Hand-over after the visit to the imaging group

They run live cells on inverted confocal microscopes and want four samples compared in one dish, under the same conditions. They need a clear, single-use, glass-bottom 35 mm culture dish with four compartments and a lid. With their partner labs, they would take 500,000 a year.

**Samples**
- Nothing may pass between compartments or leak out.
- Each needs at least 50 mm² of clear glass, and 100 µl of stain must cover it.
- Each must hold 1.5 ml without spilling over; everyday fill is 0.5 ml.

**Microscope**
- Objectives are corrected for 0.17 mm cover glass of index 1.52. They accept 0.16 to 0.19 mm.
- The objective's front is up to 12 mm across and comes within 0.15 mm of the glass. It must reach the edge of every viewing area.
- They will cut new stage inserts to suit our base.

**Handling**
- Lid handlers are set for 35 mm dish lids: about 40 mm outside, 6 to 10.5 mm high, 1 to 3 mm wider inside than the rim covered. They set a lid down up to 1 mm off centre, at any rotation.
- The lid must lift away without bringing the dish along.
- Gloved fingers pick up the closed dish by its base, pinching with up to 3 N. The glass must stay sound and sealed.
- Dishes get put down on bare benches; the glass must not touch.
- Five closed dishes stack in a tray cell 45 mm wide, under a shelf 70 mm up.

**Environment**
- Humid incubator at 37 °C. Incubator gas must get in, falling dust must not.
- Transport and storage from 4 to 50 °C.
- Water-based media inside; a quick wipe with 70% ethanol outside.
- Delivered sterile, thrown away after one use.

**Price**
Our cost must stay under €0.70 a dish, bagged and sterile. They buy plain dishes today and will not pay much more for the extra compartments.

# The design

The forces here are small. The hard parts are a seal between four neighbours, an objective that works 0.15 mm under the glass, and a pane 0.17 mm thick that people will pick up and put down all day. I start from the glass.

**One pane under four samples**

Four round windows are the obvious layout. At 50 mm² each they are 8 mm across, and with 1.5 mm webs their outer edges reach 10.7 mm from the centre. One 20 mm opening divided by a cross does better. With arms 1.5 mm wide it gives (314 − 58) / 4 = 64 mm² a sample and reaches only 10 mm out. If adhesive creeps 0.4 mm in from every edge, 51 mm² is still clear.

Four quarter panes would mean two million pieces of glass a year to cut and place, and two panes would have to share each 1.5 mm arm. The cost aim rules that out. I use one round pane and run the cross wall down through the opening, so that it ends in the same plane as the floor's underside. A single ring-and-cross of adhesive then seals all four windows.

Should the pane sit on the floor or under it? On top, a 12 mm objective would have to enter the 20 mm opening and could move only 4 mm off centre. Reaching the whole window would take an opening of 32 mm. So the pane goes underneath. An objective at the window's edge then needs 10 + 6 = 16 mm of radius, and the underside is flat, apart from a low bead, out to about 17.7 mm.

The pane is 25 mm across, which gives 2.5 mm of overlap round the opening. It is soda-lime glass of index 1.52. Borosilicate labware glass, at about 1.47, would spoil the image.

The floor is 1.2 mm thick, so each window lies at the bottom of a shallow well of about 80 µl, counting the adhesive's thickness. A 2 mm floor would need about 130 µl to fill, over the stain limit.

**Holding 0.17 mm glass straight**

The adhesive has to be thin and even. I put eight pips 0.05 mm high round the opening and a ninth under the crossing. The pane is pressed home on them, so the press cannot squeeze the film out or tilt the glass. The gap takes (177 + 58) mm² × 0.05 mm = 12 µl.

A bead round the pane locates it. Its inner flank slopes at 45 degrees and leaves about 0.15 mm beside the glass, so the overlap is never under 2.35 mm. The space there takes about 3 µl of spare adhesive. The bead is 0.2 mm high and ends 0.02 mm above the glass's lower face, out of the objective's way.

Polystyrene grows far more with heat than glass does. From a cure at 23 °C up to 50 °C, the difference at the pane's edge is about 12.5 × 71e-6 × 27 = 0.024 mm, half the film's thickness. A hard adhesive would load the glass or let go, so I choose a light-cured medical acrylate that stays slightly flexible.

A foot ring 0.6 mm high carries the dish. It leaves the glass 0.38 mm off the bench, or 0.36 mm with the thickest sheet.

**A neck for the lid, a band for the fingers**

The lid handlers fix the lid at 40 mm outside. With a 0.9 mm skirt its mouth is 38.2 mm, so a neck of 37 mm leaves 0.61 mm of play a side. The bore is 35 mm at the rim, and the neck is 0.9 mm thick there.

I could carry that neck straight down to the floor, and the base would then fit ordinary 35 mm stage holders. But the lid would overhang it by 1.5 mm a side, and fingers would catch the lid. The wall would also be thin just where it is pinched. Since the inserts are being cut anyway, I widen the lower half to a band 39 mm across and 2.1 mm thick, up to a shoulder at 5.4 mm. Bending stiffness goes with the cube of thickness, so the band is about (2.1 / 1.1)³ = 7 times as stiff as the neck section carried down. The insert needs a 39.5 mm pocket.

For height, 1.5 ml needs a liquid level about 8.4 mm above the bench. The shelf would allow a rim at about 12.6 mm. I take 10.8 mm, with the cross wall ending 0.4 mm lower. Each compartment then holds about 1.95 ml. The lower crest keeps the lid's ribs off the cross wall at any rotation, so they cannot draw liquid across.

**Letting gas in and keeping dust out**

A filter in the lid would be another piece to buy and seal. Three ribs under the ceiling, each 0.4 mm high, do the job by holding the lid off the rim. Gas goes up between skirt and neck and over the rim, a path that falling dust cannot follow. The skirt ends 0.8 mm above the shoulder, so the ribs are the only stop.

The mouth has a lead-in 0.5 mm wide and 1 mm high. It passes a lid 1.2 mm off centre, even before counting the rim's 0.3 mm round. There is no catch: the lid's weight, 0.018 N, holds it.

On top, a ring 0.4 mm high takes the foot of the next dish. The foot's outer flank slopes at about 45 degrees and leads itself in.

**Two straight-pull tools**

At 500,000 a year, both plastic pieces are injection moulded. Medical polystyrene is clear, cheap and stands radiation sterilising. It would not survive an autoclave. The whole product weighs 5.5 g.

The dish parts at the shoulder, its widest line, with 1 degree of draft above and below. The cross wall narrows from 1.5 mm at its base to 0.9 mm at the top, which frees it from the core. Four core quarters shut off against one flat face, and that face forms the whole bonding plane. The gate goes into the band, away from windows and rim. The lid parts and is gated at the skirt's edge, so its top stays clear. Both tools are cut 0.5% oversize for shrinkage. The pane is a plain disc cut from drawn sheet at its drawn thickness.

Assembly goes like this: plasma-treat the dish's inside, lay it upside down, dispense the ring and cross, press the pane onto the pips, and cure through the glass. Then inspect, turn it over, put the lid on, bag it and irradiate.

**Against the note**

- No leaks, in or out: to be tested, with dye in two opposite compartments. The cross arms are the narrowest seal, at 1.5 mm.
- Clear glass: met, 64 mm² each between the walls. It stays met while adhesive creeps in no more than 0.4 mm; the creep is to be tested.
- Stain: met, about 80 µl.
- Filling: met, about 1.95 ml. Beyond that a compartment spills into its neighbour before it reaches the rim.
- Glass thickness and index: met, 0.16 to 0.19 mm and 1.52.
- Objective reach: met, 17.7 mm of clear radius for the 16 mm needed.
- Lid pattern: met, 40 mm outside, 6.3 mm high, 1.2 mm wider than the neck.
- Lid set down 1 mm off centre, at any rotation: met, 1.2 mm.
- Lid lifts alone: met when dry. A wet rim clings a little, to be tested.
- 3 N pinch: to be tested.
- Glass off the bench: met, 0.36 mm with the thickest glass pressed home.
- Tray cell: met. One closed dish takes 40.1 mm with the lid pushed aside. A stack of five with all its play to one side takes about 43.6 mm.
- Shelf: met, 4 × 12.1 + 12.5 = 60.9 mm.
- Gas exchange and dust: to be tested in the incubator.
- 4 to 50 °C, media and ethanol on the bond: to be tested.
- Sterility: to be tested on irradiated packs.
- €0.70: not costed. Glass, moulding, assembly, bagging and irradiation must be priced and added up before release. One pane, no filter, polystyrene and two straight-pull tools serve it.

I accept three weak spots and leave one open. The base does not fit ordinary 35 mm stage holders. The open one is the lid: it overhangs the band by 0.5 mm, or 1.1 mm when pushed aside, so fingers that close above the shoulder lift the lid alone. Gloved pick-up has to be tried before the tools are cut; if fingers catch the lid, the band must become wider or taller. The thick band may sink slightly; coring it with 1 mm of steel would leave walls of only 0.55 mm. And the quarters carry no marks, so the user has to label the side.

design.py (build123d, millimetres) builds the pieces and their assembly, and ends with product, the parts list, where each made piece names the folder of its shop programs. Its other words: bodies: what moves as one, the first standing still; joins: how the copies of a body hold; joints: a tree, each at 0 in the pose drawn; after: joints that move first; loose: taken away before the rest moves; stops: copies that meet at the end of a range; order: each copy with the way it comes from, and how far; show: about six seconds of the product at work; yearly: how many are made in a year; spec: the ratings, loads, sizes and flows of such a product; turn: leaves its place by turning.

FILE: design.py
from math import cos, radians, sin, sqrt, tan

from build123d import *


DRAFT = 1
SLOPE = tan(radians(DRAFT))
EDGE_R = 0.15  # inner edge of the rim, edges of the stacking ring
CORNER_R, ROOT_R = 0.4, 0.25  # inside corners, foot and crests; roots of the cross wall

# Dish
BORE_D = 35
NECK_D = 37  # takes a dish 35 lid
RIM_ROUND = 0.3  # the rim's outer edge, over which the lid slides on
DISH_H = 10.8
BAND_D = 39
HOLDER_D = BAND_D + 0.5  # the stage holder's pocket that it needs; one for plain 35 mm dishes is too small
SHOULDER_Z = 5.4
FOOT_D, FOOT_W, FOOT_H = 37.6, 0.5, 0.6  # keeps the glass off the bench; its flank leads into a stack
FLOOR_T = 1.2
WELL_D = 20
CROSS_BASE, CROSS_TOP = 1.5, 0.9
CROSS_DROP = 0.4  # under the rim, so that the lid draws no liquid across
FLOOR_Z = FOOT_H + FLOOR_T
CROSS_Z = DISH_H - CROSS_DROP
WALL_MID_R = (BORE_D + NECK_D) / 4
RIM_R = NECK_D / 2 - (DISH_H - SHOULDER_Z) * SLOPE

# Coverslip
GLASS_D = 25
GLASS_T = 0.17  # No. 1.5 cover glass, 0.16 to 0.19
BOND_T = 0.05  # light-cured adhesive under the floor and the cross wall
BEAD_D = GLASS_D + 0.2  # a bead under the floor centres the glass, guards its edge and dams spare adhesive
BEAD_H, BEAD_W = 0.2, 0.3  # its crest stays above the glass's underside, its flanks lead in at 45 degrees
PIPS, PIP_CIRCLE_D, PIP_D = 8, 23, 0.6  # the glass is pressed home on pips, which set the bond line

# Lid
LID_D, LID_DEPTH = 40, 5  # dish 35 lid: 1 to 3 wider inside than the neck, 6 to 10.5 high
LID_WALL = 0.9
LEAD_W, LEAD_H = 0.5, 1  # lead-in of the mouth
RING_W, RING_H = 0.5, 0.4  # stacking ring, takes the foot of the next dish
RIBS, RIB_ANGLE = 3, 40
RIB_FROM_R, RIB_W = 16, 0.6
RIB_H = 0.4  # the vent gap over the rim
MOUTH_R = LID_D / 2 - LID_WALL
LIP_R = MOUTH_R + LEAD_W
SKIRT_MID_R = MOUTH_R + LID_WALL / 2
LID_H = LID_DEPTH + LID_WALL + RING_H
SEAT_Z = DISH_H + RIB_H - LID_DEPTH  # skirt's edge when the dish is closed

CROSS_ANGLE = -3
LEAN = 17
LIFT = 12  # how far a hand raises the lid


def corners(sketch, *points):
    """The sketch's vertices nearest to the given points."""
    return [sketch.vertices().sort_by_distance((*point, 0))[0] for point in points]


def make_dish():
    rim_outer, rim_inner = (RIM_R, DISH_H), (BORE_D / 2, DISH_H)
    floor_corner = (BORE_D / 2 - (DISH_H - FLOOR_Z) * SLOPE, FLOOR_Z)
    heel = (BAND_D / 2 - (SHOULDER_Z - FOOT_H) * SLOPE, FOOT_H)
    sole = [(FOOT_D / 2 - FOOT_W, 0), (FOOT_D / 2, 0)]
    foot_root = (FOOT_D / 2 - FOOT_W - FOOT_H / 2, FOOT_H)
    neck_root = (NECK_D / 2, SHOULDER_Z)
    bead = [(BEAD_D / 2, FOOT_H), (BEAD_D / 2 + BEAD_H, FOOT_H - BEAD_H),
            (BEAD_D / 2 + BEAD_H + BEAD_W, FOOT_H - BEAD_H), (BEAD_D / 2 + 2 * BEAD_H + BEAD_W, FOOT_H)]
    with BuildPart() as dish:
        # Floor ring, bead round the glass, foot, grip band and neck
        with BuildSketch(Plane.XZ) as wall:
            Polygon((WELL_D / 2, FOOT_H), *bead, foot_root, *sole, heel,
                    (BAND_D / 2, SHOULDER_Z), neck_root, rim_outer, rim_inner, floor_corner,
                    (WELL_D / 2 + FLOOR_T * SLOPE, FLOOR_Z), align=None)
            fillet(corners(wall, rim_outer), RIM_ROUND)
            fillet(corners(wall, rim_inner), EDGE_R)
            fillet(corners(wall, *sole, foot_root, floor_corner, neck_root), CORNER_R)
        revolve()
        # Cross wall, down through the well to the bonding face
        for plane in (Plane.XZ, Plane.YZ):
            with BuildSketch(plane) as section:
                crest = [(CROSS_TOP / 2, CROSS_Z), (-CROSS_TOP / 2, CROSS_Z)]
                Polygon((-CROSS_BASE / 2, FOOT_H), (CROSS_BASE / 2, FOOT_H), *crest, align=None)
                fillet(corners(section, *crest), CORNER_R)
            extrude(amount=WALL_MID_R, both=True)
            fillet(dish.edges(Select.NEW).filter_by_position(Axis.Z, FOOT_H + EDGE_R, DISH_H), ROOT_R)
        # Pips round the well and one under the crossing; the adhesive closes round each
        with BuildSketch(Plane.XY.offset(FOOT_H)):
            Circle(PIP_D / 2)
            with PolarLocations(PIP_CIRCLE_D / 2, PIPS):
                Circle(PIP_D / 2)
        extrude(amount=-BOND_T, taper=10 * DRAFT)
    return dish.part


def make_coverslip():
    with BuildPart() as coverslip:
        with BuildSketch():
            Circle(GLASS_D / 2)
        extrude(amount=GLASS_T)
    return coverslip.part


def make_lid():
    top_r, deck_z = LID_D / 2 - LID_H * SLOPE, LID_H - RING_H
    ring = [(top_r, LID_H), (top_r - RING_W, LID_H)]
    ceiling_corner = (MOUTH_R - LID_DEPTH * SLOPE, LID_DEPTH)
    lead_in = [(MOUTH_R - LEAD_H * SLOPE, LEAD_H), (LIP_R, 0)]
    ring_root = (top_r - RING_W - RING_H * SLOPE, deck_z)
    with BuildPart() as lid:
        # Top, skirt and stacking ring
        with BuildSketch(Plane.XZ) as wall:
            Polygon((0, LID_DEPTH), ceiling_corner, *lead_in, (LID_D / 2, 0), *ring,
                    ring_root, (0, deck_z), align=None)
            fillet(corners(wall, *ring), EDGE_R)
            fillet(corners(wall, ceiling_corner, ring_root), LID_WALL / 4)
        revolve()
        # Vent ribs, which rest on the dish's rim
        with BuildSketch(Plane.XY.offset(LID_DEPTH)):
            with PolarLocations((RIB_FROM_R + SKIRT_MID_R) / 2, RIBS, RIB_ANGLE):
                SlotOverall(SKIRT_MID_R - RIB_FROM_R, RIB_W)
        extrude(amount=-RIB_H, taper=10 * DRAFT)
        fillet(lid.edges(Select.NEW), RIB_H / 4)
    return lid.part


lean = radians(LEAN)
lid_z = LID_D / 2 * sin(lean)
reach = (DISH_H - lid_z) / sin(lean)  # from the lid's centre to the chord through those points
lid_x = reach * cos(lean) + sqrt((RIM_R - RIM_ROUND)**2 - LIP_R**2 + reach**2)
lid_place = Location((lid_x, 0, lid_z), (0, LEAN, 0))
arc_centre = [(lid_x + (lid_z - SEAT_Z) / tan(lean / 2)) / 2, 0, (lid_z + SEAT_Z - lid_x / tan(lean / 2)) / 2]

if __name__ == "__main__":
    assembly = Compound(children=[
        Rot(0, 0, CROSS_ANGLE) * make_dish(),  # Dish-1
        Pos(0, 0, FOOT_H - BOND_T - GLASS_T) * make_coverslip(),  # Coverslip-1
        lid_place * make_lid(),  # Lid-1
    ])

# Weights in newtons, which alone resist the hand; a wet rim also clings a little
WEIGHT, LID_WEIGHT = 0.054, 0.018
CARRY = LID_WEIGHT * sin(lean / 2)
by_band = {"grip": "Dish-1", "at": [0, -BAND_D / 2, SHOULDER_Z / 2], "by": [], "source": "worked"}
by_skirt = {"grip": "Lid-1", "at": list((lid_place * Pos(0, -LID_D / 2, LID_H / 2)).position),
            "hold": "Dish-1", "by": [], "source": "worked"}

product = {
    "name": "Four-compartment glass-bottom confocal dish, 35 mm",
    "yearly": 500000,
    "pieces": {
        "Dish": {"folder": "dish", "material": "PS medical", "finish": "clear"},
        "Coverslip": {"folder": "coverslip", "material": "soda-lime glass", "finish": "clear"},
        "Lid": {"folder": "lid", "material": "PS medical", "finish": "clear"},
    },
    "bodies": {"dish": ["Dish-1", "Coverslip-1"], "lid": ["Lid-1"]},
    # The adhesive fills the bond line round all four windows and seals them; its film is not drawn
    "joins": [["Coverslip-1", "Dish-1", "glue"]],
    "joints": [{"name": "lid", "type": "turn-slide", "on": "dish", "moves": "lid", "loose": True,
                "at": arc_centre, "axis": [0, 0, 1], "about": [0, 1, 0],
                "range": {"slide": [0, LIFT], "turn": [-LEAN, 0]},
                "after": {"lid.slide": LIFT, "lid.turn": -LEAN}}],
    "stops": [{"joint": "lid.slide", "at": 0, "between": ["Lid-1", "Dish-1"]}],
    # The glass is bonded with the dish upside down, and the lid is put on closed for packing
    "order": [{"put": ["Dish-1"]},
              {"put": ["Coverslip-1"], "from": [0, 0, -1], "travel": 5},
              {"put": ["Lid-1"], "from": [0, 0, 1], "travel": LIFT}],
    "show": [{"move": {"lid.slide": LIFT}, "seconds": 0.8},
             {"move": {"lid.turn": -LEAN}, "seconds": 1},
             {"move": {"lid.slide": 0}, "seconds": 1},
             {"move": {"lid.slide": 0}, "seconds": 0.6},
             {"move": {"lid.slide": LIFT}, "seconds": 1},
             {"move": {"lid.turn": 0}, "seconds": 1},
             {"move": {"lid.slide": 0}, "seconds": 0.8}],
    "spec": {
        "grams": 5.5,
        "mates": [["Lid-1", "dish 35 lid"]],
        # The adhesive's edge is wetted too, and ethanol is met only briefly
        "wetted": ["Dish-1", "Coverslip-1"], "meets": ["water", "ethanol"], "range_c": [4, 50],
        "acts": [
            {"act": "lift", "mate": "bench", **by_band, "curve": [[0, WEIGHT], [20, WEIGHT]]},
            {"act": "plate lid off", "joint": "lid.slide", "from": 0, "to": LIFT, **by_skirt,
             "curve": [[0, LID_WEIGHT], [LIFT, LID_WEIGHT]]},
            {"act": "carry lid aside", "joint": "lid.turn", "from": -LEAN, "to": 0, **by_skirt,
             "curve": [[-LEAN, CARRY], [0, -CARRY]]},
            {"act": "carry lid back", "joint": "lid.turn", "from": 0, "to": -LEAN, **by_skirt,
             "curve": [[0, CARRY], [-LEAN, -CARRY]]},
            {"act": "plate lid on", "joint": "lid.slide", "from": LIFT, "to": 0, **by_skirt,
             "curve": [[LIFT, -LID_WEIGHT], [0, -LID_WEIGHT]]},
            {"act": "set in stage holder", "mate": f"stage holder with a {HOLDER_D} mm pocket", **by_band,
             "curve": [[0, -WEIGHT], [5, -WEIGHT]]},
        ],
    },
}
